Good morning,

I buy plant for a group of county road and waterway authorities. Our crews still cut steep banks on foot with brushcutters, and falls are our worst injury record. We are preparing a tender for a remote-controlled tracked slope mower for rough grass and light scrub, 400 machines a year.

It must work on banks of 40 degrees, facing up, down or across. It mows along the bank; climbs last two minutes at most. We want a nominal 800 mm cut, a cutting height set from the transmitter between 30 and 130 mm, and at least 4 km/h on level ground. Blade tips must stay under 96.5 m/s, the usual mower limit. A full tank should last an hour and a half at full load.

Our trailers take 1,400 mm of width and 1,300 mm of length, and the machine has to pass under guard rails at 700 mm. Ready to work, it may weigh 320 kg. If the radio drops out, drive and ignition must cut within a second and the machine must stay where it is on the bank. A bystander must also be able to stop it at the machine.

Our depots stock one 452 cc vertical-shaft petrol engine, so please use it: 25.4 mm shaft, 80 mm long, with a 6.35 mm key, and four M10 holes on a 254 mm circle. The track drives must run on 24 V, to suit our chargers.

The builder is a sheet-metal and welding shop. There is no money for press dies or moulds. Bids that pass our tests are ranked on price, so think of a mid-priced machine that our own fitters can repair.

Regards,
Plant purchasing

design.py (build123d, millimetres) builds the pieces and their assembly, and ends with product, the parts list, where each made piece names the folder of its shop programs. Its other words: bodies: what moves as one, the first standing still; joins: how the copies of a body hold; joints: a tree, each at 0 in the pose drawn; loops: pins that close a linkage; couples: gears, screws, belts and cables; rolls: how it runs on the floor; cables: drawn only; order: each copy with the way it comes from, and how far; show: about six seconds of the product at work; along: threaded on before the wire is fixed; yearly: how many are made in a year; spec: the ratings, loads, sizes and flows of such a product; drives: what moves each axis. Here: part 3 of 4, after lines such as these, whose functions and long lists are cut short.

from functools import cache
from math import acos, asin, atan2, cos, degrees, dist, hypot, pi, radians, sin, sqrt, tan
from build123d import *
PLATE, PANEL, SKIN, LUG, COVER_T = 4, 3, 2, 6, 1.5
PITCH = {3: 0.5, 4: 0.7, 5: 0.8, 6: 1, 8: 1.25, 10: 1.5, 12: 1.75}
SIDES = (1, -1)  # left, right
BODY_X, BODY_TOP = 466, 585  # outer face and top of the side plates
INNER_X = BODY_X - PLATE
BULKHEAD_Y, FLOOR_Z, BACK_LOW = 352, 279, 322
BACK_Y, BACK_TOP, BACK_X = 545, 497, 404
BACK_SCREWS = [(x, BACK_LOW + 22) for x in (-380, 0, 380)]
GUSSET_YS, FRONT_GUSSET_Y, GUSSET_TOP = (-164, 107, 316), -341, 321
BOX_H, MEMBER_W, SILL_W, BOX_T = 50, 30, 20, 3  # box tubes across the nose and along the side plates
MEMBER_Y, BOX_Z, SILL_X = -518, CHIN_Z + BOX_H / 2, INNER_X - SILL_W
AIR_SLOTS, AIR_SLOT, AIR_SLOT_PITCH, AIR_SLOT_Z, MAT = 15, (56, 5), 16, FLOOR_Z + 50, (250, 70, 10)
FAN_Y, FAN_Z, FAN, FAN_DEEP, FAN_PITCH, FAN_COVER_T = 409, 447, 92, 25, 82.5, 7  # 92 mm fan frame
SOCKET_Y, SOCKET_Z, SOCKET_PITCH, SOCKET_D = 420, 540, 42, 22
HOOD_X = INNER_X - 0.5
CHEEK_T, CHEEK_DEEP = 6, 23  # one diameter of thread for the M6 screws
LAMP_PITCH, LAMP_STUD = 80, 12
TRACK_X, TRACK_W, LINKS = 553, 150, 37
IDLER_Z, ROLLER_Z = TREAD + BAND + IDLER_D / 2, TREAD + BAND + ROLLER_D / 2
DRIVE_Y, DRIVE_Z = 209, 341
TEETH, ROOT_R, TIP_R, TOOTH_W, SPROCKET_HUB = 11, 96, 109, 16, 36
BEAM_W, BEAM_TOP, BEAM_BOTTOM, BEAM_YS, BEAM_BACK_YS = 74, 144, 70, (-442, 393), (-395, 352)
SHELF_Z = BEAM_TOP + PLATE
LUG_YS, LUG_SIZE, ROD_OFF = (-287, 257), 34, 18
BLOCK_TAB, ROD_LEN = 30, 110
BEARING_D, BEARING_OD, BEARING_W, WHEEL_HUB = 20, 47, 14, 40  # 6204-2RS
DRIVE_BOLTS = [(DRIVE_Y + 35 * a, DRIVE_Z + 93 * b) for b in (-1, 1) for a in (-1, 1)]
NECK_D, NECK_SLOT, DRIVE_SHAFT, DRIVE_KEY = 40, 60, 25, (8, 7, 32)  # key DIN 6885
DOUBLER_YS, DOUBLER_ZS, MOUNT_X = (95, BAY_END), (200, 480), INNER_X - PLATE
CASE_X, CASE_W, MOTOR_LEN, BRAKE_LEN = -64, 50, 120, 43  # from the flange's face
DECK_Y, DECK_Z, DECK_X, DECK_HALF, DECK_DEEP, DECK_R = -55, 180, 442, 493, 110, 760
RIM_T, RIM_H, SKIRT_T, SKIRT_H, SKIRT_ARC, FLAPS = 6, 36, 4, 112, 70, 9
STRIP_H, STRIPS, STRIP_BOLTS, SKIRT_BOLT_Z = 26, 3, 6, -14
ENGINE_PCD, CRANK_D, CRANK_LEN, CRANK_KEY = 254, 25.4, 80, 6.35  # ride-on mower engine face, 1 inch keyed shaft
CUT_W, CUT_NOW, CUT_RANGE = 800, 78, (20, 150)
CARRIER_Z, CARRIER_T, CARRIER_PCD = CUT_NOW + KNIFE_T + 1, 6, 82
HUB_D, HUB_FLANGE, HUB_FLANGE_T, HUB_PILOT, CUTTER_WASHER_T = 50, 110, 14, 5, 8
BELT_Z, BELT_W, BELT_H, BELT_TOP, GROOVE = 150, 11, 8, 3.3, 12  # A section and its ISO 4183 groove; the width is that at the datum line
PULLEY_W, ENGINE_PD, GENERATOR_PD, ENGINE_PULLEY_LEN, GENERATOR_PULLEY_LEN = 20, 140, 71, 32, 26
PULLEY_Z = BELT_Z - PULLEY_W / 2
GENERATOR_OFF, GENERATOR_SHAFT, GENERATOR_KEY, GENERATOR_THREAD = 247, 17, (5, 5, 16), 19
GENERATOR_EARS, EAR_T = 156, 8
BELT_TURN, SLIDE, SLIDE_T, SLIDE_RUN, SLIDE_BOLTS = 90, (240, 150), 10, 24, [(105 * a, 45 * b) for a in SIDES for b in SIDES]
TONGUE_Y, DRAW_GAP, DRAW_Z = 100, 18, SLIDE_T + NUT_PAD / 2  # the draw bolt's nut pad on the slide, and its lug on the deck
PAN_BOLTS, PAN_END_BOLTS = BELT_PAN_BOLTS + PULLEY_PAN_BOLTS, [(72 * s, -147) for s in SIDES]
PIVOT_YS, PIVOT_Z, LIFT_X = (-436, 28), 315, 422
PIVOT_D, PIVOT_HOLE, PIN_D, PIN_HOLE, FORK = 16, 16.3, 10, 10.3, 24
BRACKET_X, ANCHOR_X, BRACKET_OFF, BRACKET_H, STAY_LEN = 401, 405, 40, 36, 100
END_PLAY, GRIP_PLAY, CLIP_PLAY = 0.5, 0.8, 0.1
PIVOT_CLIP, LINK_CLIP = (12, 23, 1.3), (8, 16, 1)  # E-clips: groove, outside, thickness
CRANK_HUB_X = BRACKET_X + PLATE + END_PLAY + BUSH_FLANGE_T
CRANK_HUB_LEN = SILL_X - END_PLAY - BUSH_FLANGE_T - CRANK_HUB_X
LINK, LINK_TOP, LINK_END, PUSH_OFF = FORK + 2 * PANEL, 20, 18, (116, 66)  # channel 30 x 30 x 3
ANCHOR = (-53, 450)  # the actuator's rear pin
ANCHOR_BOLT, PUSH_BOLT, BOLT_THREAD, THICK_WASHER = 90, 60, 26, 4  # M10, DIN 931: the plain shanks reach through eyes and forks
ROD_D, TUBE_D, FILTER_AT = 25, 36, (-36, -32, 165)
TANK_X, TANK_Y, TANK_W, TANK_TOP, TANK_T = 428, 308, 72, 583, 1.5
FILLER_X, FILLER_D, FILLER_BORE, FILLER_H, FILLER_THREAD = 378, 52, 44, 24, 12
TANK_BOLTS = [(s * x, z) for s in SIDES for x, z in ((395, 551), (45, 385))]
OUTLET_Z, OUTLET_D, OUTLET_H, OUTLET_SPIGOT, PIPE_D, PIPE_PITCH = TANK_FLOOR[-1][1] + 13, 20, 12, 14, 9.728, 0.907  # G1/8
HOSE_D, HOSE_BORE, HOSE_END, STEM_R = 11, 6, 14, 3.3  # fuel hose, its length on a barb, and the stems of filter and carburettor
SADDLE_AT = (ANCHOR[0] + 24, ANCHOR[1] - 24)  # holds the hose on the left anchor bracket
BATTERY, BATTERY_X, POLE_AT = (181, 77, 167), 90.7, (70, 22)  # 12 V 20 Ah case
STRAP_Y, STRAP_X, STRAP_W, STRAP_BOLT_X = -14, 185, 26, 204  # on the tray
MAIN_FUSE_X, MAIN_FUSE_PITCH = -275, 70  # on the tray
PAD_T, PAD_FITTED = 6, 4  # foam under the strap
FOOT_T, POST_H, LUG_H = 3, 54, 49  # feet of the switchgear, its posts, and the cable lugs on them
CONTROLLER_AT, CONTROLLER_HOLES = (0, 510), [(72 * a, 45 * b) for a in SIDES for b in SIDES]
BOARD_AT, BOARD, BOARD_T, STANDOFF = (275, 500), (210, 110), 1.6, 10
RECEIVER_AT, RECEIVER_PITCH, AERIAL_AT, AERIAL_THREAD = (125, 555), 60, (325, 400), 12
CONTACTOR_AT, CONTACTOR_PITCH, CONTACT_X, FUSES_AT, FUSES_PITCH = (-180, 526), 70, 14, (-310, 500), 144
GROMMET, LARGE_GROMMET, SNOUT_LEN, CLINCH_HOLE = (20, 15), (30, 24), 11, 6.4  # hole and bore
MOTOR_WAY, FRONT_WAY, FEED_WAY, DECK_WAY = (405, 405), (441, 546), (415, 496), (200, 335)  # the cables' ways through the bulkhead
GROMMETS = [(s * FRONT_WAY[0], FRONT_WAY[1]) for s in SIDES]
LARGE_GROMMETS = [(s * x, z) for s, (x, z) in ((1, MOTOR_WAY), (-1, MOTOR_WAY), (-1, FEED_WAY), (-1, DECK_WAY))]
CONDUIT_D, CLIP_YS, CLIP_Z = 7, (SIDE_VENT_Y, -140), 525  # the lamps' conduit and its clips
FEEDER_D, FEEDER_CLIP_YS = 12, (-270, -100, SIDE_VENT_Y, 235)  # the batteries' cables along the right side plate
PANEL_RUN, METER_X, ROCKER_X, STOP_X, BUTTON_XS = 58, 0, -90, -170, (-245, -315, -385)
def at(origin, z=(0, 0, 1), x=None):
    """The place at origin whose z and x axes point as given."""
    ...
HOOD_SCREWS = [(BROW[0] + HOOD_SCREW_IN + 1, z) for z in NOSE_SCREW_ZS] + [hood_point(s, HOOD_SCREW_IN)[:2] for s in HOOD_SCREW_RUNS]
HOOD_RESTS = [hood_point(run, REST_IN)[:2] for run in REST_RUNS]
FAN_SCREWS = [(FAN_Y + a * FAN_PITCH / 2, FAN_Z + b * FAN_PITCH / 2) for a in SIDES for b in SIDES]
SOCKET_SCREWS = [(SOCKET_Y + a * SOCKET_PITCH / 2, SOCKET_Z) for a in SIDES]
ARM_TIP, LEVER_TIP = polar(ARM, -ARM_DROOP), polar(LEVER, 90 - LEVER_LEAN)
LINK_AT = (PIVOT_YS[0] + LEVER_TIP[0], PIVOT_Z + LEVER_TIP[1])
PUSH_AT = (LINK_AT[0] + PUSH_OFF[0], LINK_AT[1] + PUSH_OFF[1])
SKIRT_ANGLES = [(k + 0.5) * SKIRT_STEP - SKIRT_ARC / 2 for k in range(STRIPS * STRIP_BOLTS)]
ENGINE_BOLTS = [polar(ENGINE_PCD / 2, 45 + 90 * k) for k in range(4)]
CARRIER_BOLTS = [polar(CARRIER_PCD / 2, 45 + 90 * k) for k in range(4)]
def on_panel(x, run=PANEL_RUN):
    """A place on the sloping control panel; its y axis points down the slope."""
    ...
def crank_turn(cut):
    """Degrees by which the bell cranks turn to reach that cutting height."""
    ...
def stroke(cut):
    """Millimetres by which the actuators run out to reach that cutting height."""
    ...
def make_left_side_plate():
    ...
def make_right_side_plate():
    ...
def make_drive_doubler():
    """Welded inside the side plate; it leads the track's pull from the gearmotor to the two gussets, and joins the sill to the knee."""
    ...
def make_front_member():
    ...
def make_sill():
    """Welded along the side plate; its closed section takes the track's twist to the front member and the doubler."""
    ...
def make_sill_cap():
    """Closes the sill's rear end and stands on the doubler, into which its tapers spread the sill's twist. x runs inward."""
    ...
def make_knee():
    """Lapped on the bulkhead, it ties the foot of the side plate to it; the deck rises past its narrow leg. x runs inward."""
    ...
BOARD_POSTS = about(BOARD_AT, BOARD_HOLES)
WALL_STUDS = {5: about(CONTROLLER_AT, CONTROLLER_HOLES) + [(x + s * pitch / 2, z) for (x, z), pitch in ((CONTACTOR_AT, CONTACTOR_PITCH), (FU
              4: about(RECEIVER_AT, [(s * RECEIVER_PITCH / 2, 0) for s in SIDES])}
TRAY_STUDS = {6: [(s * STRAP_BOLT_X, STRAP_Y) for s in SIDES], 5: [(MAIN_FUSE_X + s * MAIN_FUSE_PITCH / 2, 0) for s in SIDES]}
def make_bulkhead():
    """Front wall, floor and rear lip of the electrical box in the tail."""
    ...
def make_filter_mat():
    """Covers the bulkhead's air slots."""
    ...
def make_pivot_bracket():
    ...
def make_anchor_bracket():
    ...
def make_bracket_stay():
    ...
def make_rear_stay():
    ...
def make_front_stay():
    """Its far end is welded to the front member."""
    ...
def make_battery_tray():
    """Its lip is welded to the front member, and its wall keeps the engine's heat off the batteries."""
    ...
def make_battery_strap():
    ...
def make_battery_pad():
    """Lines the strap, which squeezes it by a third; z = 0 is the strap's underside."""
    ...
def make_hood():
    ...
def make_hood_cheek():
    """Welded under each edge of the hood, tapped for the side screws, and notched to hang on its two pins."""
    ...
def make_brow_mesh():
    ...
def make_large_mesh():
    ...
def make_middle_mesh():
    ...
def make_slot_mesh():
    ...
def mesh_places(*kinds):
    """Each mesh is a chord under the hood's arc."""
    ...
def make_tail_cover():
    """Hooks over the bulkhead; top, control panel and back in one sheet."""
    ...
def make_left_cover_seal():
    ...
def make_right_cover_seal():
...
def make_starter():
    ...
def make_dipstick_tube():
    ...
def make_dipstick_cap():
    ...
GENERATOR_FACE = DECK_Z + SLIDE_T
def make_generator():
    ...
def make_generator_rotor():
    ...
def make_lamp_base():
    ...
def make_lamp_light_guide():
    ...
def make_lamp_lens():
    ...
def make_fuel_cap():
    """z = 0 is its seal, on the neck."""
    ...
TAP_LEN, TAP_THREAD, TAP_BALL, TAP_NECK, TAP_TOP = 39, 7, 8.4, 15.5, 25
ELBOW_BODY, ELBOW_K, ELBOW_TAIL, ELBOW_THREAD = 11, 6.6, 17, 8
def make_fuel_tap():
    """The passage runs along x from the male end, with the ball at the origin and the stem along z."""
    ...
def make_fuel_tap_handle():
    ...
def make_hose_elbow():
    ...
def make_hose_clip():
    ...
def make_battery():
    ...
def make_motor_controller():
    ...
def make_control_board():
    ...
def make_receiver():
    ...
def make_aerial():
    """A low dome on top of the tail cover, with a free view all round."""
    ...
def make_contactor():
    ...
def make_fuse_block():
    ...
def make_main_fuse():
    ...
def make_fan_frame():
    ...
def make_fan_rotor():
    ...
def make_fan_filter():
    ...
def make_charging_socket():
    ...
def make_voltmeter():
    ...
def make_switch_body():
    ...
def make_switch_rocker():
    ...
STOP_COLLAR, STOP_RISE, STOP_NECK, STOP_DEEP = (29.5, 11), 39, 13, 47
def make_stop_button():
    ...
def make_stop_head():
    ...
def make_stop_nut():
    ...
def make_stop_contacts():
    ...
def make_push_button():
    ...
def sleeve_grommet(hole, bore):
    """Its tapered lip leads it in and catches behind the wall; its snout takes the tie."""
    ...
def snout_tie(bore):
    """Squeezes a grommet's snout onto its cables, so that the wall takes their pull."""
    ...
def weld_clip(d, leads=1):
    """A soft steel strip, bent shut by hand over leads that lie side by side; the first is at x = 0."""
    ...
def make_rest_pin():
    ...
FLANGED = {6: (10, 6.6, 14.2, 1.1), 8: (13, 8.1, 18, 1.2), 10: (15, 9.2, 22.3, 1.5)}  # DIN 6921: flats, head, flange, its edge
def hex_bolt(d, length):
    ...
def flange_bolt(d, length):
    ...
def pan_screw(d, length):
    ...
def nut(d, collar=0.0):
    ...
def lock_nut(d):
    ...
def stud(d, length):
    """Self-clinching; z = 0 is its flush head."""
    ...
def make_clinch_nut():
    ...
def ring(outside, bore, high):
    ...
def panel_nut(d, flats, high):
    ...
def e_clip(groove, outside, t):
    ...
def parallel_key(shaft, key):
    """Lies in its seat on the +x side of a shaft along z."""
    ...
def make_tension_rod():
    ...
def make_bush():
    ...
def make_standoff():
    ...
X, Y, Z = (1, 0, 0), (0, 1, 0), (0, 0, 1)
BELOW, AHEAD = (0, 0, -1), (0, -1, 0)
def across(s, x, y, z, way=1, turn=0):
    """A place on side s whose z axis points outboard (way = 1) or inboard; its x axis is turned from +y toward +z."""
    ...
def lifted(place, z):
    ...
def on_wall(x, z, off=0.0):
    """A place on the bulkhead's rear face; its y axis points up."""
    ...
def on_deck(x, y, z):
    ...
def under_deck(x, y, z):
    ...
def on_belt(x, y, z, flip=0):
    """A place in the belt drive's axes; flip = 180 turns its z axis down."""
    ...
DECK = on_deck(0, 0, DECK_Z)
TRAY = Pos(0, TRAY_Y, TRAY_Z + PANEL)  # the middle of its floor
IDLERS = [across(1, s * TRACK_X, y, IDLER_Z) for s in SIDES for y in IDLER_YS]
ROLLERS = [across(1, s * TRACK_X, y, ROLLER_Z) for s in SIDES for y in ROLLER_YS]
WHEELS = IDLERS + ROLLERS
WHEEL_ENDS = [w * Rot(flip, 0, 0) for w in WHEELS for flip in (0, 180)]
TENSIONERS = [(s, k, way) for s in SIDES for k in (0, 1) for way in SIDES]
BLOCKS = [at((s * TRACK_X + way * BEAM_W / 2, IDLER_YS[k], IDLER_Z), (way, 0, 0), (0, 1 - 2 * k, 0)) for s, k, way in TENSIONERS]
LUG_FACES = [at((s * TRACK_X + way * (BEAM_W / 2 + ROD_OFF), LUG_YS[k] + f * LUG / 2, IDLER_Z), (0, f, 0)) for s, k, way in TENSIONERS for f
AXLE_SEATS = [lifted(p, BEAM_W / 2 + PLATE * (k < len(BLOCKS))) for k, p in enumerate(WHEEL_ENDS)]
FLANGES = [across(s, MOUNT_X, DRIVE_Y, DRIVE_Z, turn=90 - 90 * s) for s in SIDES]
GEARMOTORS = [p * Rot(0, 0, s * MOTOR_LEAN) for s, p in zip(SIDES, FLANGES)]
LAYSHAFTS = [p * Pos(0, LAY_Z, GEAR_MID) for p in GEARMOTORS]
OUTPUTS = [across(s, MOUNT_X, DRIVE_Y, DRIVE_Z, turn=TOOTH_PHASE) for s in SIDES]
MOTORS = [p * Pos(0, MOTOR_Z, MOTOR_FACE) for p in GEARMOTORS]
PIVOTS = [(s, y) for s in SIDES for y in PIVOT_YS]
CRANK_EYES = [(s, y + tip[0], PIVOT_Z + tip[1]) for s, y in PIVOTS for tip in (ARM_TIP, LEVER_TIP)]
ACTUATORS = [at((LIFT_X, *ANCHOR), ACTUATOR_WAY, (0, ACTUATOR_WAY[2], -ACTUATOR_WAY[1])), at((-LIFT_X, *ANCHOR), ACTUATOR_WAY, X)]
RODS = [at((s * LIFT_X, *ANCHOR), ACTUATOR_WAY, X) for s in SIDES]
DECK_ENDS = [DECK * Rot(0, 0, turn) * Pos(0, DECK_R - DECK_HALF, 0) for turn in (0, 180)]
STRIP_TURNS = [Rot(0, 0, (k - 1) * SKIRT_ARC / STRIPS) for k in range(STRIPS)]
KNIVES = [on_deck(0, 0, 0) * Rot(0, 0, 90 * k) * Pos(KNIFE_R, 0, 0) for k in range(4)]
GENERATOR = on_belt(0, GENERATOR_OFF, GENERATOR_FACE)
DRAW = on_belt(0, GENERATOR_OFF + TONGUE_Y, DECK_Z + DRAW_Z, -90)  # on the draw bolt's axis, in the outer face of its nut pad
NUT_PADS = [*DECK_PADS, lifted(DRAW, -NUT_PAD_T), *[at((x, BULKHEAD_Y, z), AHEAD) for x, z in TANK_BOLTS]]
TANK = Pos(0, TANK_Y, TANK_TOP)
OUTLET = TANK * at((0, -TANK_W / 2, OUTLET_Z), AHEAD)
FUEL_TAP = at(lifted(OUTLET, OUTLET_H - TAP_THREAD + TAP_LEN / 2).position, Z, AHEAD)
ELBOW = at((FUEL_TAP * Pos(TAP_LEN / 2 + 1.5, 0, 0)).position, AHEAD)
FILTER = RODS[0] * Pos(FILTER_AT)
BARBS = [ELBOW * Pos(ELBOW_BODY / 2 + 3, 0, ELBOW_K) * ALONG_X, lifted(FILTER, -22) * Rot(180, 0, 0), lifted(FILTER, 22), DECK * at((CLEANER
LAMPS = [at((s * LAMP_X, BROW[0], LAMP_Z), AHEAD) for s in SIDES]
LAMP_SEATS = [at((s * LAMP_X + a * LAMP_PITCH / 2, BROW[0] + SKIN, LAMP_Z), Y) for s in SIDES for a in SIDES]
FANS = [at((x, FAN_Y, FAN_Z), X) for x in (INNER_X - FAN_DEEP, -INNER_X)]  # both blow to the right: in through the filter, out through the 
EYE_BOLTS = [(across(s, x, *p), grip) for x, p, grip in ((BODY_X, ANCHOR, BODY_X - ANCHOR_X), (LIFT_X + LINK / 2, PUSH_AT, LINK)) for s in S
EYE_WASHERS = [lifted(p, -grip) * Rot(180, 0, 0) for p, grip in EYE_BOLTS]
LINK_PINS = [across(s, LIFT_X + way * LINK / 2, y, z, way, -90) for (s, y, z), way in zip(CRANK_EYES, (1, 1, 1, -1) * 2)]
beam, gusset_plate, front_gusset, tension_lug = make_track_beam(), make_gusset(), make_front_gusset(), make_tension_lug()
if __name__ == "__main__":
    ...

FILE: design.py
    doubler, bracket_stay, front_stay, rear_stay, sill, knee = make_drive_doubler(), make_bracket_stay(), make_front_stay(), make_rear_stay(), make_sill(), make_knee()
    sill_cap = make_sill_cap()
    cable_clip, feeder_clip, rest_pin, gearbox_flange = weld_clip(CONDUIT_D), weld_clip(FEEDER_D, 2), make_rest_pin(), make_gearbox_flange()

    clinch_nut, nut_pad, cable_tie, large_tie, hose_clip = make_clinch_nut(), make_nut_pad(), snout_tie(GROMMET[1]), snout_tie(LARGE_GROMMET[1]), make_hose_clip()
    pivot_bracket, anchor_bracket, cheek, large_mesh, slot_mesh = make_pivot_bracket(), make_anchor_bracket(), make_hood_cheek(), make_large_mesh(), make_slot_mesh()
    idler, roller, axle, spacer, axle_sleeve = make_idler(), make_roller(), make_axle(), make_bearing_spacer(), make_axle_sleeve()
    block, rod, drive_sprocket, track = make_tension_block(), make_tension_rod(), make_sprocket(), make_track()
    gearbox, output, layshaft, motor, rotor, brake = make_gearbox_case(), make_gearbox_shaft(), make_gearbox_layshaft(), make_drive_motor(), make_drive_rotor(), make_drive_brake()
    crank, crank_hub, crank_eye, bush, link, push_lug, hanger_lug = make_bell_crank(), make_crank_hub(), make_crank_eye(), make_bush(), make_lift_link(), make_push_lug(), make_hanger_lug()
    pivot_pin, link_pin, pivot_clip, link_clip, anchor_spacer = make_pivot_pin(), make_link_pin(), e_clip(*PIVOT_CLIP), e_clip(*LINK_CLIP), make_anchor_spacer()
    actuator, actuator_motor, actuator_rod, drive_key = make_actuator_housing(), make_actuator_motor(), make_actuator_rod(), parallel_key(DRIVE_SHAFT, DRIVE_KEY)
    rim, skirt, strip, knife, knife_bolt = make_deck_rim(), make_skirt(), make_clamp_strip(), make_knife(), make_knife_bolt()
    lamp, light_guide, lens, battery, fan_frame, fan_rotor = make_lamp_base(), make_lamp_light_guide(), make_lamp_lens(), make_battery(), make_fan_frame(), make_fan_rotor()
    grommet, large_grommet, standoff, button, button_nut = sleeve_grommet(*GROMMET), sleeve_grommet(*LARGE_GROMMET), make_standoff(), make_push_button(), panel_nut(19, 22, 3)
    assembly = Compound(children=[
        Location() * make_left_side_plate(),  # Left side plate-1
        Location() * make_right_side_plate(),  # Right side plate-1
        Pos(0, MEMBER_Y, BOX_Z) * make_front_member(),  # Front member-1
        Location() * make_bulkhead(),  # Bulkhead-1
        *[on_wall(x, z, -PANEL) * stud(5, 15) for x, z in WALL_STUDS[5]],  # Wall stud
        *[on_wall(x, z, -PANEL) * stud(4, 12) for x, z in WALL_STUDS[4]],  # Receiver stud
        *[at((x, BACK_Y - COVER_T - PANEL, z), AHEAD) * clinch_nut for x, z in BACK_SCREWS],  # Cover nut
        lifted(TRAY, -PANEL) * make_battery_tray(),  # Battery tray-1
        *[TRAY * Pos(x, y, -PANEL) * stud(5, 15) for x, y in TRAY_STUDS[5]],  # Fuse stud
        *[TRAY * Pos(x, y, -PANEL) * stud(6, 15) for x, y in TRAY_STUDS[6]],  # Strap stud
        *[Pos(s * (SILL_X + SILL_W / 2), 0, BOX_Z) * sill for s in SIDES],  # Sill
        *[at((s * INNER_X, BULKHEAD_Y - LUG / 2, 0), (0, s, 0), (-s, 0, 0)) * knee for s in SIDES],  # Knee
        *[Pos(s * TRACK_X, 0, 0) * beam for s in SIDES],  # Track beam
        *[at((s * BODY_X, y, SHELF_Z), (0, -s, 0), (s, 0, 0)) * gusset_plate for s in SIDES for y in GUSSET_YS],  # Gusset
        *[at((s * BODY_X, FRONT_GUSSET_Y, SHELF_Z), (0, -s, 0), (s, 0, 0)) * front_gusset for s in SIDES],  # Front gusset
        *[at((s * TRACK_X + way * BEAM_W / 2, LUG_YS[k], IDLER_Z), Y, (way, 0, 0)) * tension_lug for s, k, way in TENSIONERS],  # Tension lug
        *[across(s, BRACKET_X, y, PIVOT_Z) * pivot_bracket for s, y in PIVOTS],  # Pivot bracket
        *[across(s, ANCHOR_X, *ANCHOR, turn=180) * anchor_bracket for s in SIDES],  # Anchor bracket
        *[at((s * INNER_X, ANCHOR[0] + BRACKET_OFF, ANCHOR[1]), (0, 0, s), Y) * bracket_stay for s in SIDES],  # Bracket stay
        *[at((s * SILL_X, PIVOT_YS[0] - BRACKET_OFF, PIVOT_Z), (0, 0, -s), AHEAD) * front_stay for s in SIDES],  # Front stay
        *[at((s * SILL_X, PIVOT_YS[1] - BRACKET_OFF, PIVOT_Z), (0, 0, -s), AHEAD) * rear_stay for s in SIDES],  # Rear stay
        *[Pos(x, 0, 0) * doubler for x in (MOUNT_X, -INNER_X)],  # Drive doubler
        *[at((s * MOUNT_X, DOUBLER_YS[0] + LUG / 2, BOX_Z), (0, s, 0), (-s, 0, 0)) * sill_cap for s in SIDES],  # Sill cap
        *[across(s, INNER_X, y, CLIP_Z, -1, -90) * cable_clip for s in SIDES for y in CLIP_YS],  # Cable clip
        *[across(-1, INNER_X, y, FEED_WAY[1] - FEEDER_D / 2, -1, -90) * feeder_clip for y in FEEDER_CLIP_YS],  # Feeder clip
        across(1, ANCHOR_X, *SADDLE_AT, -1, -90) * weld_clip(HOSE_D),  # Hose saddle-1
        *[across(s, INNER_X, y, z, -1) * rest_pin for s in SIDES for y, z in HOOD_RESTS],  # Rest pin

        *[p * idler for p in IDLERS],  # Idler
        *[p * roller for p in ROLLERS],  # Roller
        *[lifted(p, WHEEL_HUB / 2 - BEARING_W) * ring(BEARING_OD, 29.2, BEARING_W) for p in WHEEL_ENDS],  # Bearing outer ring
        *[lifted(p, WHEEL_HUB / 2 - BEARING_W) * ring(28.6, BEARING_D, BEARING_W) for p in WHEEL_ENDS],  # Bearing inner ring
        *[lifted(p, BEARING_W - WHEEL_HUB / 2) * spacer for p in WHEELS],  # Bearing spacer
        *[p * axle for p in WHEELS],  # Axle
        *[lifted(p, WHEEL_HUB / 2) * axle_sleeve for p in WHEEL_ENDS],  # Axle sleeve
        *[p * ring(24, 13, 2.5) for p in AXLE_SEATS],  # Axle washer
        *[lifted(p, 2.5) * hex_bolt(12, 25) for p in AXLE_SEATS],  # Axle bolt
        *[p * block for p in BLOCKS],  # Tension block
        *[p * at((BLOCK_TAB, 0, ROD_OFF), (-1, 0, 0)) * rod for p in BLOCKS],  # Tension rod
        *[p * ring(20, 10.5, 2) for p in LUG_FACES],  # Tension washer
        *[lifted(p, 2) * nut(10) for p in LUG_FACES],  # Tension nut

        *[p * gearbox_flange for p in FLANGES],  # Gearbox flange
        *[p * gearbox for p in GEARMOTORS],  # Gearbox case
        *[p * output for p in OUTPUTS],  # Gearbox shaft
        *[p * layshaft for p in LAYSHAFTS],  # Gearbox layshaft
        *[p * motor for p in MOTORS],  # Drive motor
        *[p * rotor for p in MOTORS],  # Drive rotor
        *[lifted(p, -MOTOR_LEN) * brake for p in MOTORS],  # Drive brake
        *[across(s, BODY_X, y, z) * flange_bolt(8, 20) for s in SIDES for y, z in DRIVE_BOLTS],  # Gearbox bolt
        *[lifted(p, TRACK_X - MOUNT_X) * drive_key for p in OUTPUTS],  # Sprocket key
        *[lifted(p, TRACK_X - MOUNT_X) * drive_sprocket for p in OUTPUTS],  # Sprocket
        *[lifted(p, SHOULDER + SPROCKET_HUB) * ring(37, 13, 3) for p in OUTPUTS],  # Sprocket washer
        *[lifted(p, SHOULDER + SPROCKET_HUB + 3) * lock_nut(12) for p in OUTPUTS],  # Sprocket nut
        *[Pos(s * TRACK_X, 0, 0) * track for s in SIDES],  # Track

        *[across(1, s * LIFT_X, y, PIVOT_Z) * crank for s, y in PIVOTS],  # Bell crank
        *[across(s, CRANK_HUB_X, y, PIVOT_Z) * crank_hub for s, y in PIVOTS],  # Crank hub
        *[across(s, LIFT_X - FORK / 2 + END_PLAY, y, z) * crank_eye for s, y, z in CRANK_EYES],  # Crank eye
        *[across(s, CRANK_HUB_X + CRANK_HUB_LEN * (way > 0), y, PIVOT_Z, way) * bush for s, y in PIVOTS for way in SIDES],  # Bush
        *[across(s, BODY_X, y, PIVOT_Z) * pivot_pin for s, y in PIVOTS],  # Pivot pin
        *[across(s, BODY_X - PIVOT_GRIP - CLIP_PLAY / 2, y, PIVOT_Z, -1, -90) * pivot_clip for s, y in PIVOTS],  # Pivot clip
        *[p * link_pin for p in LINK_PINS],  # Link pin
        *[lifted(p, -PIN_GRIP - LINK_CLIP[2] - CLIP_PLAY / 2) * link_clip for p in LINK_PINS],  # Link clip
        *[Pos(s * LIFT_X, *LINK_AT) * link for s in SIDES],  # Lift link
        *[across(1, s * LIFT_X + way * (FORK + PANEL) / 2, *PUSH_AT) * push_lug for s in SIDES for way in SIDES],  # Push lug
        *[p * actuator for p in ACTUATORS],  # Actuator housing
        *[p * actuator_motor for p in ACTUATORS],  # Actuator motor
        *[p * actuator_rod for p in RODS],  # Actuator rod
        *[across(s, INNER_X, *ANCHOR, -1) * anchor_spacer for s in SIDES],  # Anchor spacer
        *[p * hex_bolt(10, ANCHOR_BOLT) for p, _ in EYE_BOLTS[:2]],  # Anchor bolt
        *[p * hex_bolt(10, PUSH_BOLT) for p, _ in EYE_BOLTS[2:]],  # Push bolt
        *[p * ring(25, 10.5, THICK_WASHER) for p in EYE_WASHERS],  # Eye washer
        *[lifted(p, THICK_WASHER) * lock_nut(10) for p in EYE_WASHERS[:2]],  # Anchor nut
        *[lifted(p, THICK_WASHER) * lock_nut(10) for p in EYE_WASHERS[2:]],  # Push nut
        lifted(RODS[0], FILTER_AT[2]) * make_filter_clip(),  # Filter clip-1
        FILTER * make_fuel_filter(),  # Fuel filter-1

        DECK * make_deck(),  # Deck-1
        lifted(DECK, -PLATE) * make_engine_doubler(),  # Engine doubler-1
        *[p * nut_pad for p in NUT_PADS],  # Nut pad
        lifted(DRAW, DRAW_GAP) * Rot(0, 0, 180) * make_draw_lug(),  # Draw lug-1
        *[p * rim for p in DECK_ENDS],  # Deck rim
        *[across(1, s * LIFT_X + way * LINK / 2, y, z, -way, 90 + 90 * way) * hanger_lug for s, y, z in CRANK_EYES[::2] for way in SIDES],  # Hanger lug
        DECK_ENDS[0] * skirt,  # Front skirt-1
        DECK_ENDS[1] * skirt,  # Rear skirt-1
        *[DECK_ENDS[0] * turn * strip for turn in STRIP_TURNS],  # Front clamp strip
        *[DECK_ENDS[1] * turn * strip for turn in STRIP_TURNS],  # Rear clamp strip
        *[p * on_arc(DECK_R + SKIRT_T + PANEL, a, SKIRT_BOLT_Z) * flange_bolt(6, 16) for p in DECK_ENDS for a in SKIRT_ANGLES],  # Skirt bolt
        DECK * make_crankcase(),  # Crankcase-1
        DECK * make_crankshaft(),  # Crankshaft-1
        DECK * make_valve_cover(),  # Valve cover-1
        DECK * make_head_plate(),  # Head plate-1
        DECK * make_air_baffle(),  # Air baffle-1
        DECK * make_engine_shroud(),  # Engine shroud-1
        DECK * make_fan_screen(),  # Fan screen-1
        DECK * make_air_cleaner(),  # Air cleaner-1
        DECK * make_carburettor(),  # Carburettor-1
        DECK * make_muffler(),  # Muffler-1
        DECK * make_muffler_guard(),  # Muffler guard-1
        DECK * make_starter(),  # Starter-1
        DECK * make_dipstick_tube(),  # Dipstick tube-1
        DECK * make_dipstick_cap(),  # Dipstick cap-1
        *[under_deck(x, y, DECK_Z - 2 * PLATE) * flange_bolt(10, 30) for x, y in ENGINE_BOLTS],  # Engine bolt
        lifted(DECK, (CRANK_SHOULDER - CRANK_LEN) / 2) * parallel_key(CRANK_D, ENGINE_KEY),  # Engine key-1
        on_deck(0, 0, PULLEY_Z) * make_engine_pulley(),  # Engine pulley-1
        on_belt(0, GENERATOR_OFF, DECK_Z) * make_generator_slide(),  # Generator slide-1
        lifted(DRAW, DRAW_GAP + LUG) * flange_bolt(8, 40),  # Draw bolt-1
        *[GENERATOR * Pos(x, y, 0) * flange_bolt(8, 25) for x, y in SLIDE_BOLTS],  # Slide bolt
        GENERATOR * make_generator(),  # Generator-1
        GENERATOR * make_generator_rotor(),  # Generator rotor-1
        *[GENERATOR * Pos(s * GENERATOR_EARS / 2, 0, EAR_T) * flange_bolt(8, 16) for s in SIDES],  # Generator bolt
        on_belt(0, GENERATOR_OFF, PULLEY_Z + (GENERATOR_PULLEY_LEN + 1) / 2) * parallel_key(GENERATOR_SHAFT, GENERATOR_KEY),  # Generator key-1
        on_belt(0, GENERATOR_OFF, PULLEY_Z) * make_generator_pulley(),  # Generator pulley-1
        on_belt(0, GENERATOR_OFF, PULLEY_Z, 180) * ring(24, 13, 2.5),  # Pulley washer-1
        on_belt(0, GENERATOR_OFF, PULLEY_Z - 2.5, 180) * lock_nut(12),  # Pulley nut-1
        on_belt(0, 0, BELT_Z) * make_belt(),  # Belt-1
        on_belt(0, 0, DECK_Z - PLATE) * make_belt_pan(),  # Belt pan-1
        on_belt(0, 0, DECK_Z - PLATE) * make_pulley_pan(),  # Pulley pan-1
        *[on_belt(x, y, DECK_Z - PLATE - SKIN, 180) * flange_bolt(8, 20) for x, y in PAN_BOLTS],  # Pan bolt
        *[on_belt(x, y, DECK_Z) * flange_bolt(8, 20) for x, y in PAN_END_BOLTS],  # Pan end bolt
        *[on_belt(x, y, DECK_Z - PLATE - SKIN, 180) * lock_nut(8) for x, y in PAN_END_BOLTS],  # Pan nut
        on_deck(0, 0, CARRIER_Z + CARRIER_T) * make_cutter_hub(),  # Cutter hub-1
        under_deck(0, 0, CARRIER_Z + CARRIER_T - HUB_PILOT) * make_cutter_washer(),  # Cutter washer-1
        under_deck(0, 0, CARRIER_Z + CARRIER_T - HUB_PILOT - CUTTER_WASHER_T) * hex_bolt(11.11, 44.5),  # Cutter bolt-1
        on_deck(0, 0, CARRIER_Z) * make_knife_carrier(),  # Knife carrier-1
        *[under_deck(x, y, CARRIER_Z) * flange_bolt(10, 20) for x, y in CARRIER_BOLTS],  # Carrier bolt
        *[lifted(p, CUT_NOW) * knife for p in KNIVES],  # Knife
        *[lifted(p, CARRIER_Z) * knife_bolt for p in KNIVES],  # Knife bolt
        *[lifted(p, CARRIER_Z + CARRIER_T) * lock_nut(12) for p in KNIVES],  # Knife nut

        TANK * make_tank_top(),  # Tank top-1
        TANK * make_tank_bottom(),  # Tank bottom-1
        TANK * Pos(0, (TANK_W - TANK_T) / 2, 0) * make_tank_back(),  # Tank back-1
        TANK * Pos(FILLER_X, 0, 0) * make_filler_neck(),  # Filler neck-1
        OUTLET * make_tank_outlet(),  # Tank outlet-1
        FUEL_TAP * make_fuel_tap(),  # Fuel tap-1
        FUEL_TAP * make_fuel_tap_handle(),  # Fuel tap handle-1
        ELBOW * make_hose_elbow(),  # Hose elbow-1
        *[lifted(p, 1) * ring(HOSE_D, HOSE_BORE, HOSE_END) for p in BARBS],  # Hose end
        *[lifted(p, HOSE_END / 2) * hose_clip for p in BARBS],  # Hose clip
        TANK * Pos(FILLER_X, 0, FILLER_H) * make_fuel_cap(),  # Fuel cap-1
        *[on_wall(x, z) * ring(16, 8.4, 1.6) for x, z in TANK_BOLTS],  # Tank washer
        *[on_wall(x, z, 1.6) * hex_bolt(8, 12) for x, z in TANK_BOLTS],  # Tank bolt

        *[TRAY * Pos(s * BATTERY_X, 0, 0) * battery for s in SIDES],  # Battery
        TRAY * Pos(0, STRAP_Y, 0) * make_battery_strap(),  # Battery strap-1
        TRAY * Pos(0, STRAP_Y, BATTERY[2] + PAD_FITTED) * make_battery_pad(),  # Battery pad-1
        *[TRAY * Pos(x, y, SKIN) * lock_nut(6) for x, y in TRAY_STUDS[6]],  # Strap nut
        TRAY * Pos(MAIN_FUSE_X, 0, 0) * make_main_fuse(),  # Main fuse-1
        *[TRAY * Pos(x, y, FOOT_T) * lock_nut(5) for x, y in TRAY_STUDS[5]],  # Fuse nut

        *[on_wall(x, z) * grommet for x, z in GROMMETS],  # Grommet
        *[on_wall(x, z, 6.5) * Rot(0, 0, 180 * (x > 0)) * cable_tie for x, z in GROMMETS],  # Cable tie
        *[on_wall(x, z) * large_grommet for x, z in LARGE_GROMMETS],  # Large grommet
        *[on_wall(x, z, 6.5) * Rot(0, 0, 90) * large_tie for x, z in LARGE_GROMMETS],  # Large cable tie
        on_wall(0, AIR_SLOT_Z) * make_filter_mat(),  # Filter mat-1
        on_wall(*CONTROLLER_AT) * make_motor_controller(),  # Motor controller-1
        on_wall(*CONTACTOR_AT) * make_contactor(),  # Contactor-1
        on_wall(*FUSES_AT) * make_fuse_block(),  # Fuse block-1
        *[on_wall(x, z, FOOT_T) * lock_nut(5) for x, z in WALL_STUDS[5]],  # Wall nut
        *[on_wall(x, z) * standoff for x, z in BOARD_POSTS],  # Standoff
        on_wall(*BOARD_AT, STANDOFF) * make_control_board(),  # Control board-1
        *[on_wall(x, z, STANDOFF + BOARD_T) * pan_screw(3, 6) for x, z in BOARD_POSTS],  # Board screw
        on_wall(*RECEIVER_AT) * make_receiver(),  # Receiver-1
        *[on_wall(x, z, FOOT_T) * lock_nut(4) for x, z in WALL_STUDS[4]],  # Receiver nut
        *[p * fan_frame for p in FANS],  # Fan frame
        *[p * fan_rotor for p in FANS],  # Fan rotor
        across(1, BODY_X, FAN_Y, FAN_Z) * make_fan_filter(),  # Fan filter-1
        *[across(1, BODY_X + FAN_COVER_T, y, z) * pan_screw(4, 45) for y, z in FAN_SCREWS],  # Filter screw
        *[across(-1, BODY_X, y, z) * pan_screw(4, 35) for y, z in FAN_SCREWS],  # Fan screw
        *[across(s, INNER_X - FAN_DEEP, y, z, -1) * lock_nut(4) for s in SIDES for y, z in FAN_SCREWS],  # Fan nut
        across(1, BODY_X, SOCKET_Y, SOCKET_Z) * make_charging_socket(),  # Charging socket-1
        *[across(1, BODY_X + 3, y, z) * pan_screw(4, 8) for y, z in SOCKET_SCREWS],  # Socket screw

        Location() * make_tail_cover(),  # Tail cover-1
        Location() * make_left_cover_seal(),  # Left cover seal-1
        Location() * make_right_cover_seal(),  # Right cover seal-1
        Pos(*AERIAL_AT, BODY_TOP) * make_aerial(),  # Aerial-1
        at((*AERIAL_AT, BODY_TOP - COVER_T), BELOW) * panel_nut(AERIAL_THREAD, 16, 4),  # Aerial nut-1
        *[at((x, BACK_Y, z), Y) * pan_screw(5, 8) for x, z in BACK_SCREWS],  # Cover screw
        on_panel(METER_X) * make_voltmeter(),  # Voltmeter-1
        on_panel(ROCKER_X) * make_switch_body(),  # Main switch-1
        on_panel(ROCKER_X) * make_switch_rocker(),  # Main switch rocker-1
        on_panel(STOP_X) * make_stop_button(),  # Stop button-1
        on_panel(STOP_X) * make_stop_head(),  # Stop button head-1
        lifted(on_panel(STOP_X), SKIN - COVER_T) * make_stop_nut(),  # Stop button nut-1
        on_panel(STOP_X) * make_stop_contacts(),  # Stop button contacts-1
        *[on_panel(x) * button for x in BUTTON_XS],  # Push button
        *[lifted(on_panel(x), -COVER_T - 3) * button_nut for x in BUTTON_XS],  # Button nut

        Location() * make_hood(),  # Hood-1
        *[Pos(x, 0, 0) * cheek for x in (HOOD_X - CHEEK_T, -HOOD_X)],  # Hood cheek
        mesh_places("brow")[0] * make_brow_mesh(),  # Brow mesh-1
        mesh_places("middle")[0] * make_middle_mesh(),  # Middle mesh-1
        *[p * large_mesh for p in mesh_places("large")],  # Large mesh
        *[p * slot_mesh for p in mesh_places("first", "second", "third")],  # Slot mesh
        *[across(s, BODY_X, y, z) * flange_bolt(6, 12) for s in SIDES for y, z in HOOD_SCREWS],  # Hood bolt
        *[p * lamp for p in LAMPS],  # Lamp base
        *[p * light_guide for p in LAMPS],  # Lamp light guide
        *[p * lens for p in LAMPS],  # Lamp lens
        *[p * ring(15, 5.3, 1.2) for p in LAMP_SEATS],  # Lamp washer
        *[lifted(p, 1.2) * lock_nut(5) for p in LAMP_SEATS],  # Lamp nut
    ])

# ======================================================================== product
RED, BLACK, ZINC, GOLD, DARK = "#e8331f paint", "black paint", "zinc steel", "#cdb97c metal", "blackened steel"
ANODISED = "#74726a metal"
S235, S355, S355MC, DC01 = "mild steel S235", "structural steel S355", "structural steel S355MC", "steel DC01"
GEARMOTOR = "brushless gear motor 24 V 1500 W, rated at 3000 rpm, 3500 rpm at most, helical gearbox 28:1, Hall sensors, spring brake 12 N m"
ACTUATOR = "electric linear actuator 24 V 3 A, 2000 N, 8 mm/s, stroke 65, self-locking, with adjustable end switches"
ENGINE = "petrol engine 452 cc, one cylinder, four-stroke, vertical shaft 25.4, governor set to 2280 rpm without load (30 N m, at most 7.2 kW), 24 V starter and choke, pulse fuel pump"
ALTERNATOR, LAMP, AXIAL_FAN = "generator 28 V 50 A with regulator", "LED lamp 24 V 6 W, 150 x 78, IP67, two M5 studs, sealed socket", "axial fan 92 x 92 x 25, 24 V 3 W"
STOP, ROCKER = "emergency stop button 22 mm, 30 mm head, twist release, 2 NC", "rocker switch 32 x 25, 1-pole, 20 A, IP65"
BEARING, TAP = "sealed ball bearing 6204-2RS C3, 20 x 47 x 14", "mini ball valve G1/8, male to female, T handle, 15 bar"
BUTTON, AERIAL = "panel push button 19 mm, momentary, 5 A, IP65", "low dome aerial 2.4 GHz, 46 x 15, IP67, M12 x 1 stud"


def made(name, material, finish, folder=None):
    return {name: {"folder": folder or name.lower().replace(" ", "_"), "material": material, "finish": finish}}


def unit(name, material, finish, grams, *threads):
    return {"bought": name, "material": material, "finish": finish, "grams": grams, **({"threads": list(threads)} if threads else {})}


def standard(name, finish=ZINC):
    return {"bought": name, "finish": finish}


def thread(male, d, start, end, x=0, y=0, pitch=None):
    return {"male": male, "d": d, "pitch": pitch or PITCH[d], "from": [x, y, start], "to": [x, y, end]}


def flanged(d, length, finish=GOLD):
    grams = round((0.9 * FLANGED[d][0] ** 2 * FLANGED[d][1] + pi / 4 * d * d * length) * 0.00785, 1)
    return unit(f"hex flange bolt M{d} x {length}, class 8.8, zinc plated, DIN 6921", "steel, class 8.8", finish, grams, thread(True, d, -PITCH[d], -length))


def plain_bolt(length):
    """Its plain shank is the pin of a joint."""
    return unit(f"hexagon bolt M10 x {length}, part threaded, class 8.8, DIN 931", "steel, class 8.8", DARK, round(12 + 0.6 * length), thread(True, 10, BOLT_THREAD - length, -length))


def key(size):
    return unit("parallel key DIN6885 B {} x {} x {}, steel C45".format(*size), "steel C45", "steel", round(size[0] * size[1] * size[2] * 0.00785, 1))


def some(name, *numbers):
    return [f"{name}-{k}" for k in numbers]


def each(name, count, first=1):
    return some(name, *range(first, first + count))


def one(*names):
    return [f"{name}-1" for name in names]


def put(copies, way=None, travel=40, **more):
    return {"put": [copies] if isinstance(copies, str) else list(copies), **({"from": list(way), "travel": travel} if way else {}), **more}


def group(name, *steps):
    return {"group": name, "steps": list(steps)}


def hinge(name, on, place, axis=X, **more):
    return {"name": name, "type": "hinge", "on": on, "moves": name, "at": list(place), "axis": list(axis), **more}


def z_of(place):
    return tuple(round(v, 6) for v in place.z_axis.direction)


def hose(k):
    """Pushes the hose onto barb k, and its clip over it."""
    return [put(f"Hose {part}-{k}", z_of(BARBS[k - 1]), 18) for part in ("end", "clip")]


# Every screw that has no lock nut goes in with thread locker, and the pipe threads with a sealant for petrol
# The clinched studs and nuts are of the hardened kind, made for sheet as hard as S355MC
pieces = {
    **made("Left side plate", S355MC, RED), **made("Right side plate", S355MC, RED), **made("Front member", S355, RED), **made("Bulkhead", S355MC, RED),
    **made("Sill", S355, RED), **made("Sill cap", S355MC, RED), **made("Knee", S355MC, RED), **made("Rear stay", S355MC, RED),
    **made("Battery tray", S355MC, RED), **made("Track beam", S355MC, RED), **made("Gusset", S355MC, RED), **made("Front gusset", S355MC, RED),
    **made("Tension lug", S355MC, RED), **made("Pivot bracket", S355MC, RED), **made("Anchor bracket", S355MC, RED),
    **made("Bracket stay", S355MC, RED), **made("Front stay", S355MC, RED), **made("Drive doubler", S355MC, RED),
    **made("Idler", "cast iron", ZINC), **made("Roller", "cast iron", ZINC), **made("Axle", "steel C45", ZINC), **made("Bearing spacer", S235, ZINC),
    **made("Axle sleeve", S235, ZINC), **made("Tension block", S235, DARK), **made("Sprocket", "ductile iron", BLACK),
    **made("Bell crank", S235, BLACK), **made("Crank hub", S235, BLACK), **made("Crank eye", S235, BLACK), **made("Pivot pin", "steel C45", GOLD),
    **made("Link pin", "steel C45", GOLD), **made("Lift link", S235, BLACK), **made("Push lug", S235, BLACK), **made("Anchor spacer", S235, ZINC),
    **made("Deck", S235, BLACK), **made("Engine doubler", S235, BLACK), **made("Deck rim", S235, BLACK), **made("Hanger lug", S235, BLACK), **made("Nut pad", S235, BLACK),
    **made("Front skirt", "rubber NR", "#33281f rubber", "skirt"), **made("Rear skirt", "rubber NR", "black rubber", "skirt"),
    **made("Front clamp strip", S235, RED, "clamp_strip"), **made("Rear clamp strip", S235, BLACK, "clamp_strip"),
    **made("Engine pulley", "aluminium 6061-T6", ANODISED), **made("Generator pulley", "aluminium 6061-T6", ANODISED), **made("Generator slide", S235, BLACK),
    **made("Draw lug", S235, BLACK), **made("Belt pan", DC01, BLACK), **made("Pulley pan", DC01, BLACK),
    **made("Cutter hub", "steel C45", ZINC), **made("Cutter washer", "steel C45", DARK), **made("Knife carrier", S355, BLACK),
    **made("Knife", "wear steel 450 HB", BLACK), **made("Knife bolt", "alloy steel 42CrMo4", ZINC),
    **made("Tank top", DC01, BLACK), **made("Tank bottom", DC01, BLACK), **made("Tank back", DC01, BLACK),
    **made("Filler neck", S235, BLACK), **made("Tank outlet", S235, BLACK), **made("Battery strap", DC01, ZINC), **made("Control board", "FR4", "green plastic"),
    **made("Tail cover", DC01, RED), **made("Hood", DC01, RED), **made("Hood cheek", S235, RED),
    **made("Brow mesh", DC01, RED), **made("Middle mesh", DC01, RED), **made("Large mesh", DC01, RED), **made("Slot mesh", DC01, RED),

    "Track": unit("rubber track 150 x 60 x 37 with steel cords and links, an endless belt", "rubber", "#2e2e2e rubber", 16000),
    "Gearbox case": unit(GEARMOTOR, "aluminium", BLACK, 2200),
    "Gearbox flange": unit(GEARMOTOR, "aluminium", BLACK, 1050, *[thread(False, 8, 0, -12, y - DRIVE_Y, z - DRIVE_Z) for y, z in DRIVE_BOLTS]),
    "Gearbox shaft": unit(GEARMOTOR, "steel", "steel", 2000, thread(True, 12, SHOULDER + SPROCKET_HUB, SHOULDER + SPROCKET_HUB + 20)),
    "Gearbox layshaft": unit(GEARMOTOR, "steel", "steel", 900), "Drive motor": unit(GEARMOTOR, "aluminium, steel and copper", "dark grey paint", 3000),
    "Drive rotor": unit(GEARMOTOR, "steel and magnets", "steel", 1300), "Drive brake": unit(GEARMOTOR, "steel and copper", BLACK, 1400),
    "Actuator housing": unit(ACTUATOR, "aluminium", "aluminium", 750), "Actuator motor": unit(ACTUATOR, "steel", BLACK, 700),
    "Actuator rod": unit(ACTUATOR, "stainless steel", "aluminium", 300),
    "Crankcase": unit(ENGINE, "aluminium", "#8b8d92 metal", 17500, *[thread(False, 10, 0, 26, x, y) for x, y in ENGINE_BOLTS]),
    "Crankshaft": unit(ENGINE, "steel", DARK, 9500, thread(False, 11.11, -CRANK_LEN, 26 - CRANK_LEN, pitch=1.27)),
    "Valve cover": unit(ENGINE, "aluminium", "aluminium", 250), "Engine shroud": unit(ENGINE, "pa6", "black plastic", 1100),
    "Head plate": unit(ENGINE, "steel", ZINC, 25), "Air baffle": unit(ENGINE, "steel", BLACK, 95),
    "Fan screen": unit(ENGINE, "pa6", "black plastic", 150), "Air cleaner": unit(ENGINE, "pp", "black plastic", 600),
    "Carburettor": unit(ENGINE, "aluminium", "#8b8d92 metal", 700), "Muffler": unit(ENGINE, "steel", BLACK, 2200),
    "Muffler guard": unit(ENGINE, "steel", BLACK, 300), "Starter": unit(ENGINE, "steel and copper", BLACK, 2200),
    "Dipstick tube": unit(ENGINE, "pa6", "black plastic", 120), "Dipstick cap": unit(ENGINE, "pa6", "yellow plastic", 30),
    "Generator": unit(ALTERNATOR, "aluminium and copper", "dark grey paint", 2700),
    "Generator rotor": unit(ALTERNATOR, "steel and copper", "steel", 1900, thread(True, 12, PULLEY_Z - GENERATOR_FACE, PULLEY_Z - GENERATOR_THREAD - GENERATOR_FACE)),
    "Belt": unit("cogged V-belt AX, 13 x 8, inside length 800", "rubber", "black rubber", 87),
    "Fuel cap": unit("locking fuel cap M52 x 2 with NBR seal and a two-way breather valve, which lets air in even under petrol", "aluminium", "#2a6fb8 metal", 140, thread(False, FILLER_D, 0, -10, pitch=2)),
    "Fuel tap": unit(TAP, "brass", "nickel", 45, *[{"male": s < 0, "d": PIPE_D, "pitch": PIPE_PITCH, "from": [s * TAP_LEN / 2, 0, 0], "to": [s * (TAP_LEN / 2 - TAP_THREAD), 0, 0]} for s in SIDES]),
    "Fuel tap handle": unit(TAP, "aluminium", "red paint", 6),
    "Hose elbow": unit("elbow hose barb fitting R1/8, hose 6 mm, brass", "brass", "brass", 17.7, thread(True, PIPE_D, 0, -ELBOW_THREAD, pitch=PIPE_PITCH)),
    "Hose end": unit("fuel hose 6 x 11, NBR", "rubber NBR", "black rubber", 1),
    "Hose clip": unit("spring band hose clip 11 mm", "spring steel", ZINC, 2),
    "Fuel filter": unit("in-line fuel filter for 6 mm hose", "pa6", "white plastic", 20), "Filter clip": unit("twin spring clip 36 and 30", "pa6", "black plastic", 6),
    "Battery": unit("sealed lead-acid battery 12 V 20 Ah, 181 x 77 x 167", "lead and abs", "black plastic", 6000),
    "Battery pad": unit("self-adhesive EPDM foam tape 25 x 6", "foam", "black rubber", 8),
    **{f"{hand} cover seal": unit("self-adhesive EPDM foam strip 8 x 8", "foam", "black rubber", 3) for hand in ("Left", "Right")},
    "Filter mat": unit("self-adhesive filter mat 250 x 70 x 10", "foam", "black rubber", 5),
    "Motor controller": unit("two-channel brushless motor controller 24 V, 80 A a channel, 150 A peak, brake outputs, pulse inputs", "aluminium", "aluminium", 1100),
    "Receiver": unit("radio receiver 2.4 GHz, 5 V, serial output with failsafe", "abs", "black plastic", 20),
    "Aerial": unit(AERIAL, "abs and brass", "black plastic", 35, thread(True, AERIAL_THREAD, 0, -10, pitch=1)),
    "Aerial nut": unit(AERIAL, "brass", "brass", 3.5, thread(False, AERIAL_THREAD, 0, 4, pitch=1)),
    "Contactor": unit("contactor 24 V coil, 250 A", "pa6 and copper", "black plastic", 380),
    "Fuse block": unit("fuse block 32 V with plus and minus bus bars of 250 A, four fused ways: 60 A, 100 A, 15 A, 15 A", "pbt and copper", "black plastic", 420),
    "Main fuse": unit("bolt-down fuse 32 V 250 A in its holder", "pbt and copper", "black plastic", 80),
    "Fan frame": unit(AXIAL_FAN, "pbt", "black plastic", 60), "Fan rotor": unit(AXIAL_FAN, "pbt", "black plastic", 40),
    "Fan filter": unit("fan guard 92 mm with filter mat", "abs", "black plastic", 25),
    "Charging socket": unit("charging socket 24 V 15 A, 3-pin keyed, with spring cap", "pa6", "black plastic", 25),
    "Voltmeter": unit("panel voltmeter 7 to 30 V, 48 x 29, IP65", "abs", "#39424f plastic", 20),
    "Main switch": unit(ROCKER, "pa6", "black plastic", 12), "Main switch rocker": unit(ROCKER, "pc", "red plastic", 3),
    "Stop button": unit(STOP, "pa6", "black plastic", 14, thread(True, 22, -STOP_NECK, -0.5, pitch=1.5)), "Stop button head": unit(STOP, "pa6", "red plastic", 9),
    "Stop button nut": unit(STOP, "pa6", "grey plastic", 4, thread(False, 22, -SKIN - 6, -SKIN, pitch=1.5)), "Stop button contacts": unit(STOP, "pa6", "grey plastic", 28),
    "Push button": unit(BUTTON, "stainless steel", "stainless steel", 20, thread(True, 19, -0.5, -16, pitch=1)),
    "Button nut": unit(BUTTON, "brass", "chrome", 3, thread(False, 19, 0, 3, pitch=1)),
    "Lamp base": unit(LAMP, "steel studs in abs", "#e9e6e0 plastic", 130, *[thread(True, 5, -1, -LAMP_STUD, s * LAMP_PITCH / 2) for s in SIDES]),
    "Lamp light guide": unit(LAMP, "acrylic", "#ff9c98 plastic", 40), "Lamp lens": unit(LAMP, "pc", "clear", 45),
    "Grommet": unit("rubber sleeve grommet, 20 mm hole, 15 mm bore, 3 mm panel", "rubber", "black rubber", 2),
    "Large grommet": unit("rubber sleeve grommet, 30 mm hole, 24 mm bore, 3 mm panel", "rubber", "black rubber", 5),
    "Cable tie": unit("UV-proof black nylon tie, 4.8 wide", "pa66", "black plastic", 1.45), "Large cable tie": unit("UV-proof black nylon tie, 4.8 wide", "pa66", "black plastic", 1.45),
    "Cable clip": unit("weld-on cable clip 12 x 1 for 7 mm conduit", "mild steel", RED, 4), "Feeder clip": unit("weld-on cable clip 12 x 1 for two 12 mm cables", "mild steel", RED, 7),
    "Hose saddle": unit("weld-on clip 12 x 1 for 11 mm hose", "mild steel", RED, 5), "Rest pin": unit("plain weld pin 8 x 10", "mild steel", RED, 4),
    "Standoff": unit("hexagon standoff M3 x 10, male and female", "brass", "brass", 2, thread(True, 3, 0, -5), thread(False, 3, STANDOFF, STANDOFF - 6)),
    "Bush": unit("flanged sintered bush 16 x 22 x 16, flange 28 x 3", "sintered bronze SINT-A50, oil-soaked", "bronze", 23.6),
    "Sprocket key": key(DRIVE_KEY), "Generator key": key(GENERATOR_KEY), "Engine key": unit("square key 1/4 x 1/4 inch, 62 long", "steel C45", "steel", 20),
    "Sprocket washer": unit("large washer ISO7093 M12, 37 x 3", "steel", DARK, 22), "Lamp washer": unit("large washer ISO7093 M5, 15 x 1.2", "steel", ZINC, 1.5),
    "Eye washer": unit("thick washer DIN 7349 M10, 25 x 4", "steel", ZINC, 12.7),
    "Cutter bolt": unit("hexagon bolt 7/16-20 UNF x 1 3/4, grade 8", "steel", ZINC, 45, thread(True, 11.11, -1, -44.5, pitch=1.27)),
    "Bearing outer ring": unit(BEARING, "bearing steel", "steel", 70), "Bearing inner ring": unit(BEARING, "bearing steel", "steel", 36),
    "Axle washer": standard("ISO7089 M12"), "Axle bolt": standard("ISO4017 M12x25", DARK), "Tension rod": standard(f"ROD M10x{ROD_LEN}", DARK),
    "Tension washer": standard("ISO7089 M10"), "Tension nut": standard("ISO4032 M10", DARK), "Sprocket nut": standard("ISO7040 M12"),
    "Pivot clip": standard("DIN6799 12"), "Link clip": standard("DIN6799 8"), "Anchor bolt": plain_bolt(ANCHOR_BOLT), "Anchor nut": standard("ISO7040 M10"),
    "Push bolt": plain_bolt(PUSH_BOLT), "Push nut": standard("ISO7040 M10"), "Pulley washer": standard("ISO7089 M12"), "Pulley nut": standard("ISO7040 M12"),
    "Knife nut": standard("ISO7040 M12"), "Pan nut": standard("ISO7040 M8"), "Board screw": standard("ISO7045 M3x6"), "Cover nut": standard("CLINCH M5"),
    "Wall stud": standard("STUD M5x15"), "Receiver stud": standard("STUD M4x12"), "Fuse stud": standard("STUD M5x15"), "Strap stud": standard("STUD M6x15"),
    "Wall nut": standard("ISO7040 M5"), "Receiver nut": standard("ISO10511 M4"), "Fuse nut": standard("ISO7040 M5"), "Strap nut": standard("ISO7040 M6"),
    "Tank bolt": standard("ISO4017 M8x12"), "Tank washer": standard("ISO7089 M8"),
    "Filter screw": standard("ISO7045 M4x45"), "Fan screw": standard("ISO7045 M4x35"),
    "Fan nut": standard("ISO10511 M4"), "Socket screw": standard("ISO7045 M4x8"), "Cover screw": standard("ISO7045 M5x8"), "Lamp nut": standard("ISO7040 M5"),
    "Gearbox bolt": flanged(8, 20, ZINC), "Skirt bolt": flanged(6, 16), "Engine bolt": flanged(10, 30), "Slide bolt": flanged(8, 25), "Generator bolt": flanged(8, 16),
    "Pan bolt": flanged(8, 20), "Pan end bolt": flanged(8, 20), "Draw bolt": flanged(8, 40), "Carrier bolt": flanged(10, 20), "Hood bolt": flanged(6, 12),
}
pieces["Knife bolt"]["threads"] = [thread(True, 12, KNIFE_PLAIN, KNIFE_SHANK)]
pieces["Filler neck"]["threads"] = [thread(True, FILLER_D, FILLER_H - FILLER_THREAD, FILLER_H, pitch=2)]

ENGINE_PARTS = one("Crankcase", "Valve cover", "Head plate", "Air baffle", "Engine shroud", "Fan screen", "Air cleaner", "Carburettor", "Muffler", "Muffler guard", "Starter",
                   "Dipstick tube", "Dipstick cap")
MESHES = one("Brow mesh", "Middle mesh") + each("Large mesh", 2) + each("Slot mesh", 6)
HANGERS = each("Hanger lug", 8)
HANDS = ("left", "right")
WALL_STUD_COPIES, TRAY_STUD_COPIES = each("Wall stud", 8) + each("Receiver stud", 2), each("Fuse stud", 2) + each("Strap stud", 2)
SLIDE_PADS, PAN_PADS, DRAW_PAD, TANK_PADS = each("Nut pad", 4), each("Nut pad", 6, 5), "Nut pad-11", each("Nut pad", 4, 12)
GROMMET_TIES = [(f"{grommet}-{k}", f"{tie}-{k}") for grommet, tie, ways in (("Grommet", "Cable tie", GROMMETS), ("Large grommet", "Large cable tie", LARGE_GROMMETS))
                for k in range(1, len(ways) + 1)]
SEALS = one("Left cover seal", "Right cover seal")
SIDE_PLATES = one("Left side plate", "Right side plate")
WHEEL_NAMES = [f"{hand} {end} {kind}" for kind in ("idler", "roller") for hand in HANDS for end in ("front", "rear")]
WHEEL_COPIES = each("Idler", 4) + each("Roller", 4)
CRANK_NAMES = [f"{hand} {end} crank" for hand in HANDS for end in ("front", "rear")]
CRANK_RANGE = [round(crank_turn(cut), 2) for cut in CUT_RANGE]
STROKE_RANGE = [round(stroke(cut), 2) for cut in CUT_RANGE]

bodies = {
    "frame": SIDE_PLATES,
    "deck": one("Deck", "Engine doubler", "Front skirt", "Rear skirt", "Generator slide", "Draw lug", "Draw bolt", "Generator", "Belt", "Belt pan", "Pulley pan")
    + ENGINE_PARTS + each("Deck rim", 2) + SLIDE_PADS + PAN_PADS + [DRAW_PAD] + each("Pan end bolt", 2) + each("Pan nut", 2)
    + HANGERS + ["Hose end-4", "Hose clip-4"] + each("Front clamp strip", 3) + each("Rear clamp strip", 3) + each("Skirt bolt", 36)
    + each("Engine bolt", 4) + each("Slide bolt", 4) + each("Generator bolt", 2) + each("Pan bolt", 6) + some("Link pin", 1, 3, 5, 7) + some("Link clip", 1, 3, 5, 7),
    "cutter": one("Crankshaft", "Engine key", "Engine pulley", "Cutter hub", "Cutter washer", "Cutter bolt", "Knife carrier") + each("Carrier bolt", 4) + each("Knife bolt", 4) + each("Knife nut", 4),
    "generator": one("Generator rotor", "Generator key", "Generator pulley", "Pulley washer", "Pulley nut"),
}
joints, loops, couples, drives = [], [], [], []
joins = [[plate, other, "weld"] for plate in SIDE_PLATES for other in one("Front member", "Bulkhead")] + [["Battery tray-1", "Front member-1", "weld"]]
joins += [["Right side plate-1", copy, "weld"] for copy in each("Feeder clip", len(FEEDER_CLIP_YS))] + [["Anchor bracket-1", "Hose saddle-1", "weld"]]
joins += [["Deck-1", copy, "weld"] for copy in one("Engine doubler", "Draw lug") + each("Deck rim", 2) + HANGERS + SLIDE_PADS + PAN_PADS] + [["Generator slide-1", DRAW_PAD, "weld"]]
joins += [[copy, "Bulkhead-1", "press"] for copy in WALL_STUD_COPIES + each("Cover nut", 3)] + [[copy, "Battery tray-1", "press"] for copy in TRAY_STUD_COPIES]  # clinched
joins += [["Hood-1", copy, "weld"] for copy in each("Hood cheek", 2) + MESHES]  # cheeks stitched, meshes tacked
joins += [["Tank top-1", copy, "weld"] for copy in one("Tank bottom", "Tank back", "Filler neck", "Tank outlet")]
joins += [["Tank back-1", copy, "weld"] for copy in ["Tank bottom-1", *TANK_PADS]]
joins += [[f"Tension block-{k}", f"Tension rod-{k}", "weld"] for k in range(1, 9)]
joins += [[f"Link clip-{k}", f"Link pin-{k}", "snap"] for k in range(1, 9)] + [[f"Pivot clip-{k}", f"Pivot pin-{k}", "snap"] for k in range(1, 5)]
joins += [[copy, "Tail cover-1", "snap"] for copy in one("Voltmeter", "Main switch")] + [[grommet, "Bulkhead-1", "snap"] for grommet, _ in GROMMET_TIES]
joins += [[f"Lamp {part}-{n}", f"Lamp base-{n}", "glue"] for part in ("lens", "light guide") for n in (1, 2)]  # the lamp is bought sealed
joins += [["Battery pad-1", "Battery strap-1", "glue"], ["Filter mat-1", "Bulkhead-1", "glue"]] + [[seal, "Tail cover-1", "glue"] for seal in SEALS]
joins += [[tie, grommet, "clamp"] for grommet, tie in GROMMET_TIES]
for k, barb in enumerate(one("Hose elbow", "Fuel filter", "Fuel filter", "Carburettor"), 1):
    joins += [[f"Hose end-{k}", barb, "press"], [f"Hose clip-{k}", f"Hose end-{k}", "clamp"]]
joins += [["Filter clip-1", copy, "clamp"] for copy in one("Actuator housing", "Fuel filter")]

for n, (name, copy, place) in enumerate(zip(WHEEL_NAMES, WHEEL_COPIES, WHEELS)):
    hand, rings = name.split()[0], each("Bearing outer ring", 2, 2 * n + 1)
    side = HANDS.index(hand) + 1
    bodies[name] = [copy, *rings]
    joins += [[r, copy, "press"] for r in rings]
    joints.append(hinge(name, "frame", place.position))
    couples.append({"follows": name, "drive": f"{hand} track", "between": [copy, f"Sprocket-{side}"], "belt": f"Track-{side}"})

for n, (name, (s, y)) in enumerate(zip(CRANK_NAMES, PIVOTS)):
    plate, hub, eyes, bushes = f"Bell crank-{n + 1}", f"Crank hub-{n + 1}", each("Crank eye", 2, 2 * n + 1), each("Bush", 2, 2 * n + 1)
    bodies[name] = [plate, hub, *eyes, *bushes]
    joins += [[plate, copy, "weld"] for copy in (hub, *eyes)] + [[b, hub, "press"] for b in bushes]
    joints.append(hinge(name, "frame", (s * LIFT_X, y, PIVOT_Z), range=CRANK_RANGE))
    hanger = [s * LIFT_X, y + ARM_TIP[0], PIVOT_Z + ARM_TIP[1]]
    if n:
        loops.append({"between": [name, "deck"], "at": hanger, "axis": list(X)})
    else:
        joints.append(hinge("deck", name, hanger, range=[-CRANK_RANGE[1], -CRANK_RANGE[0]]))
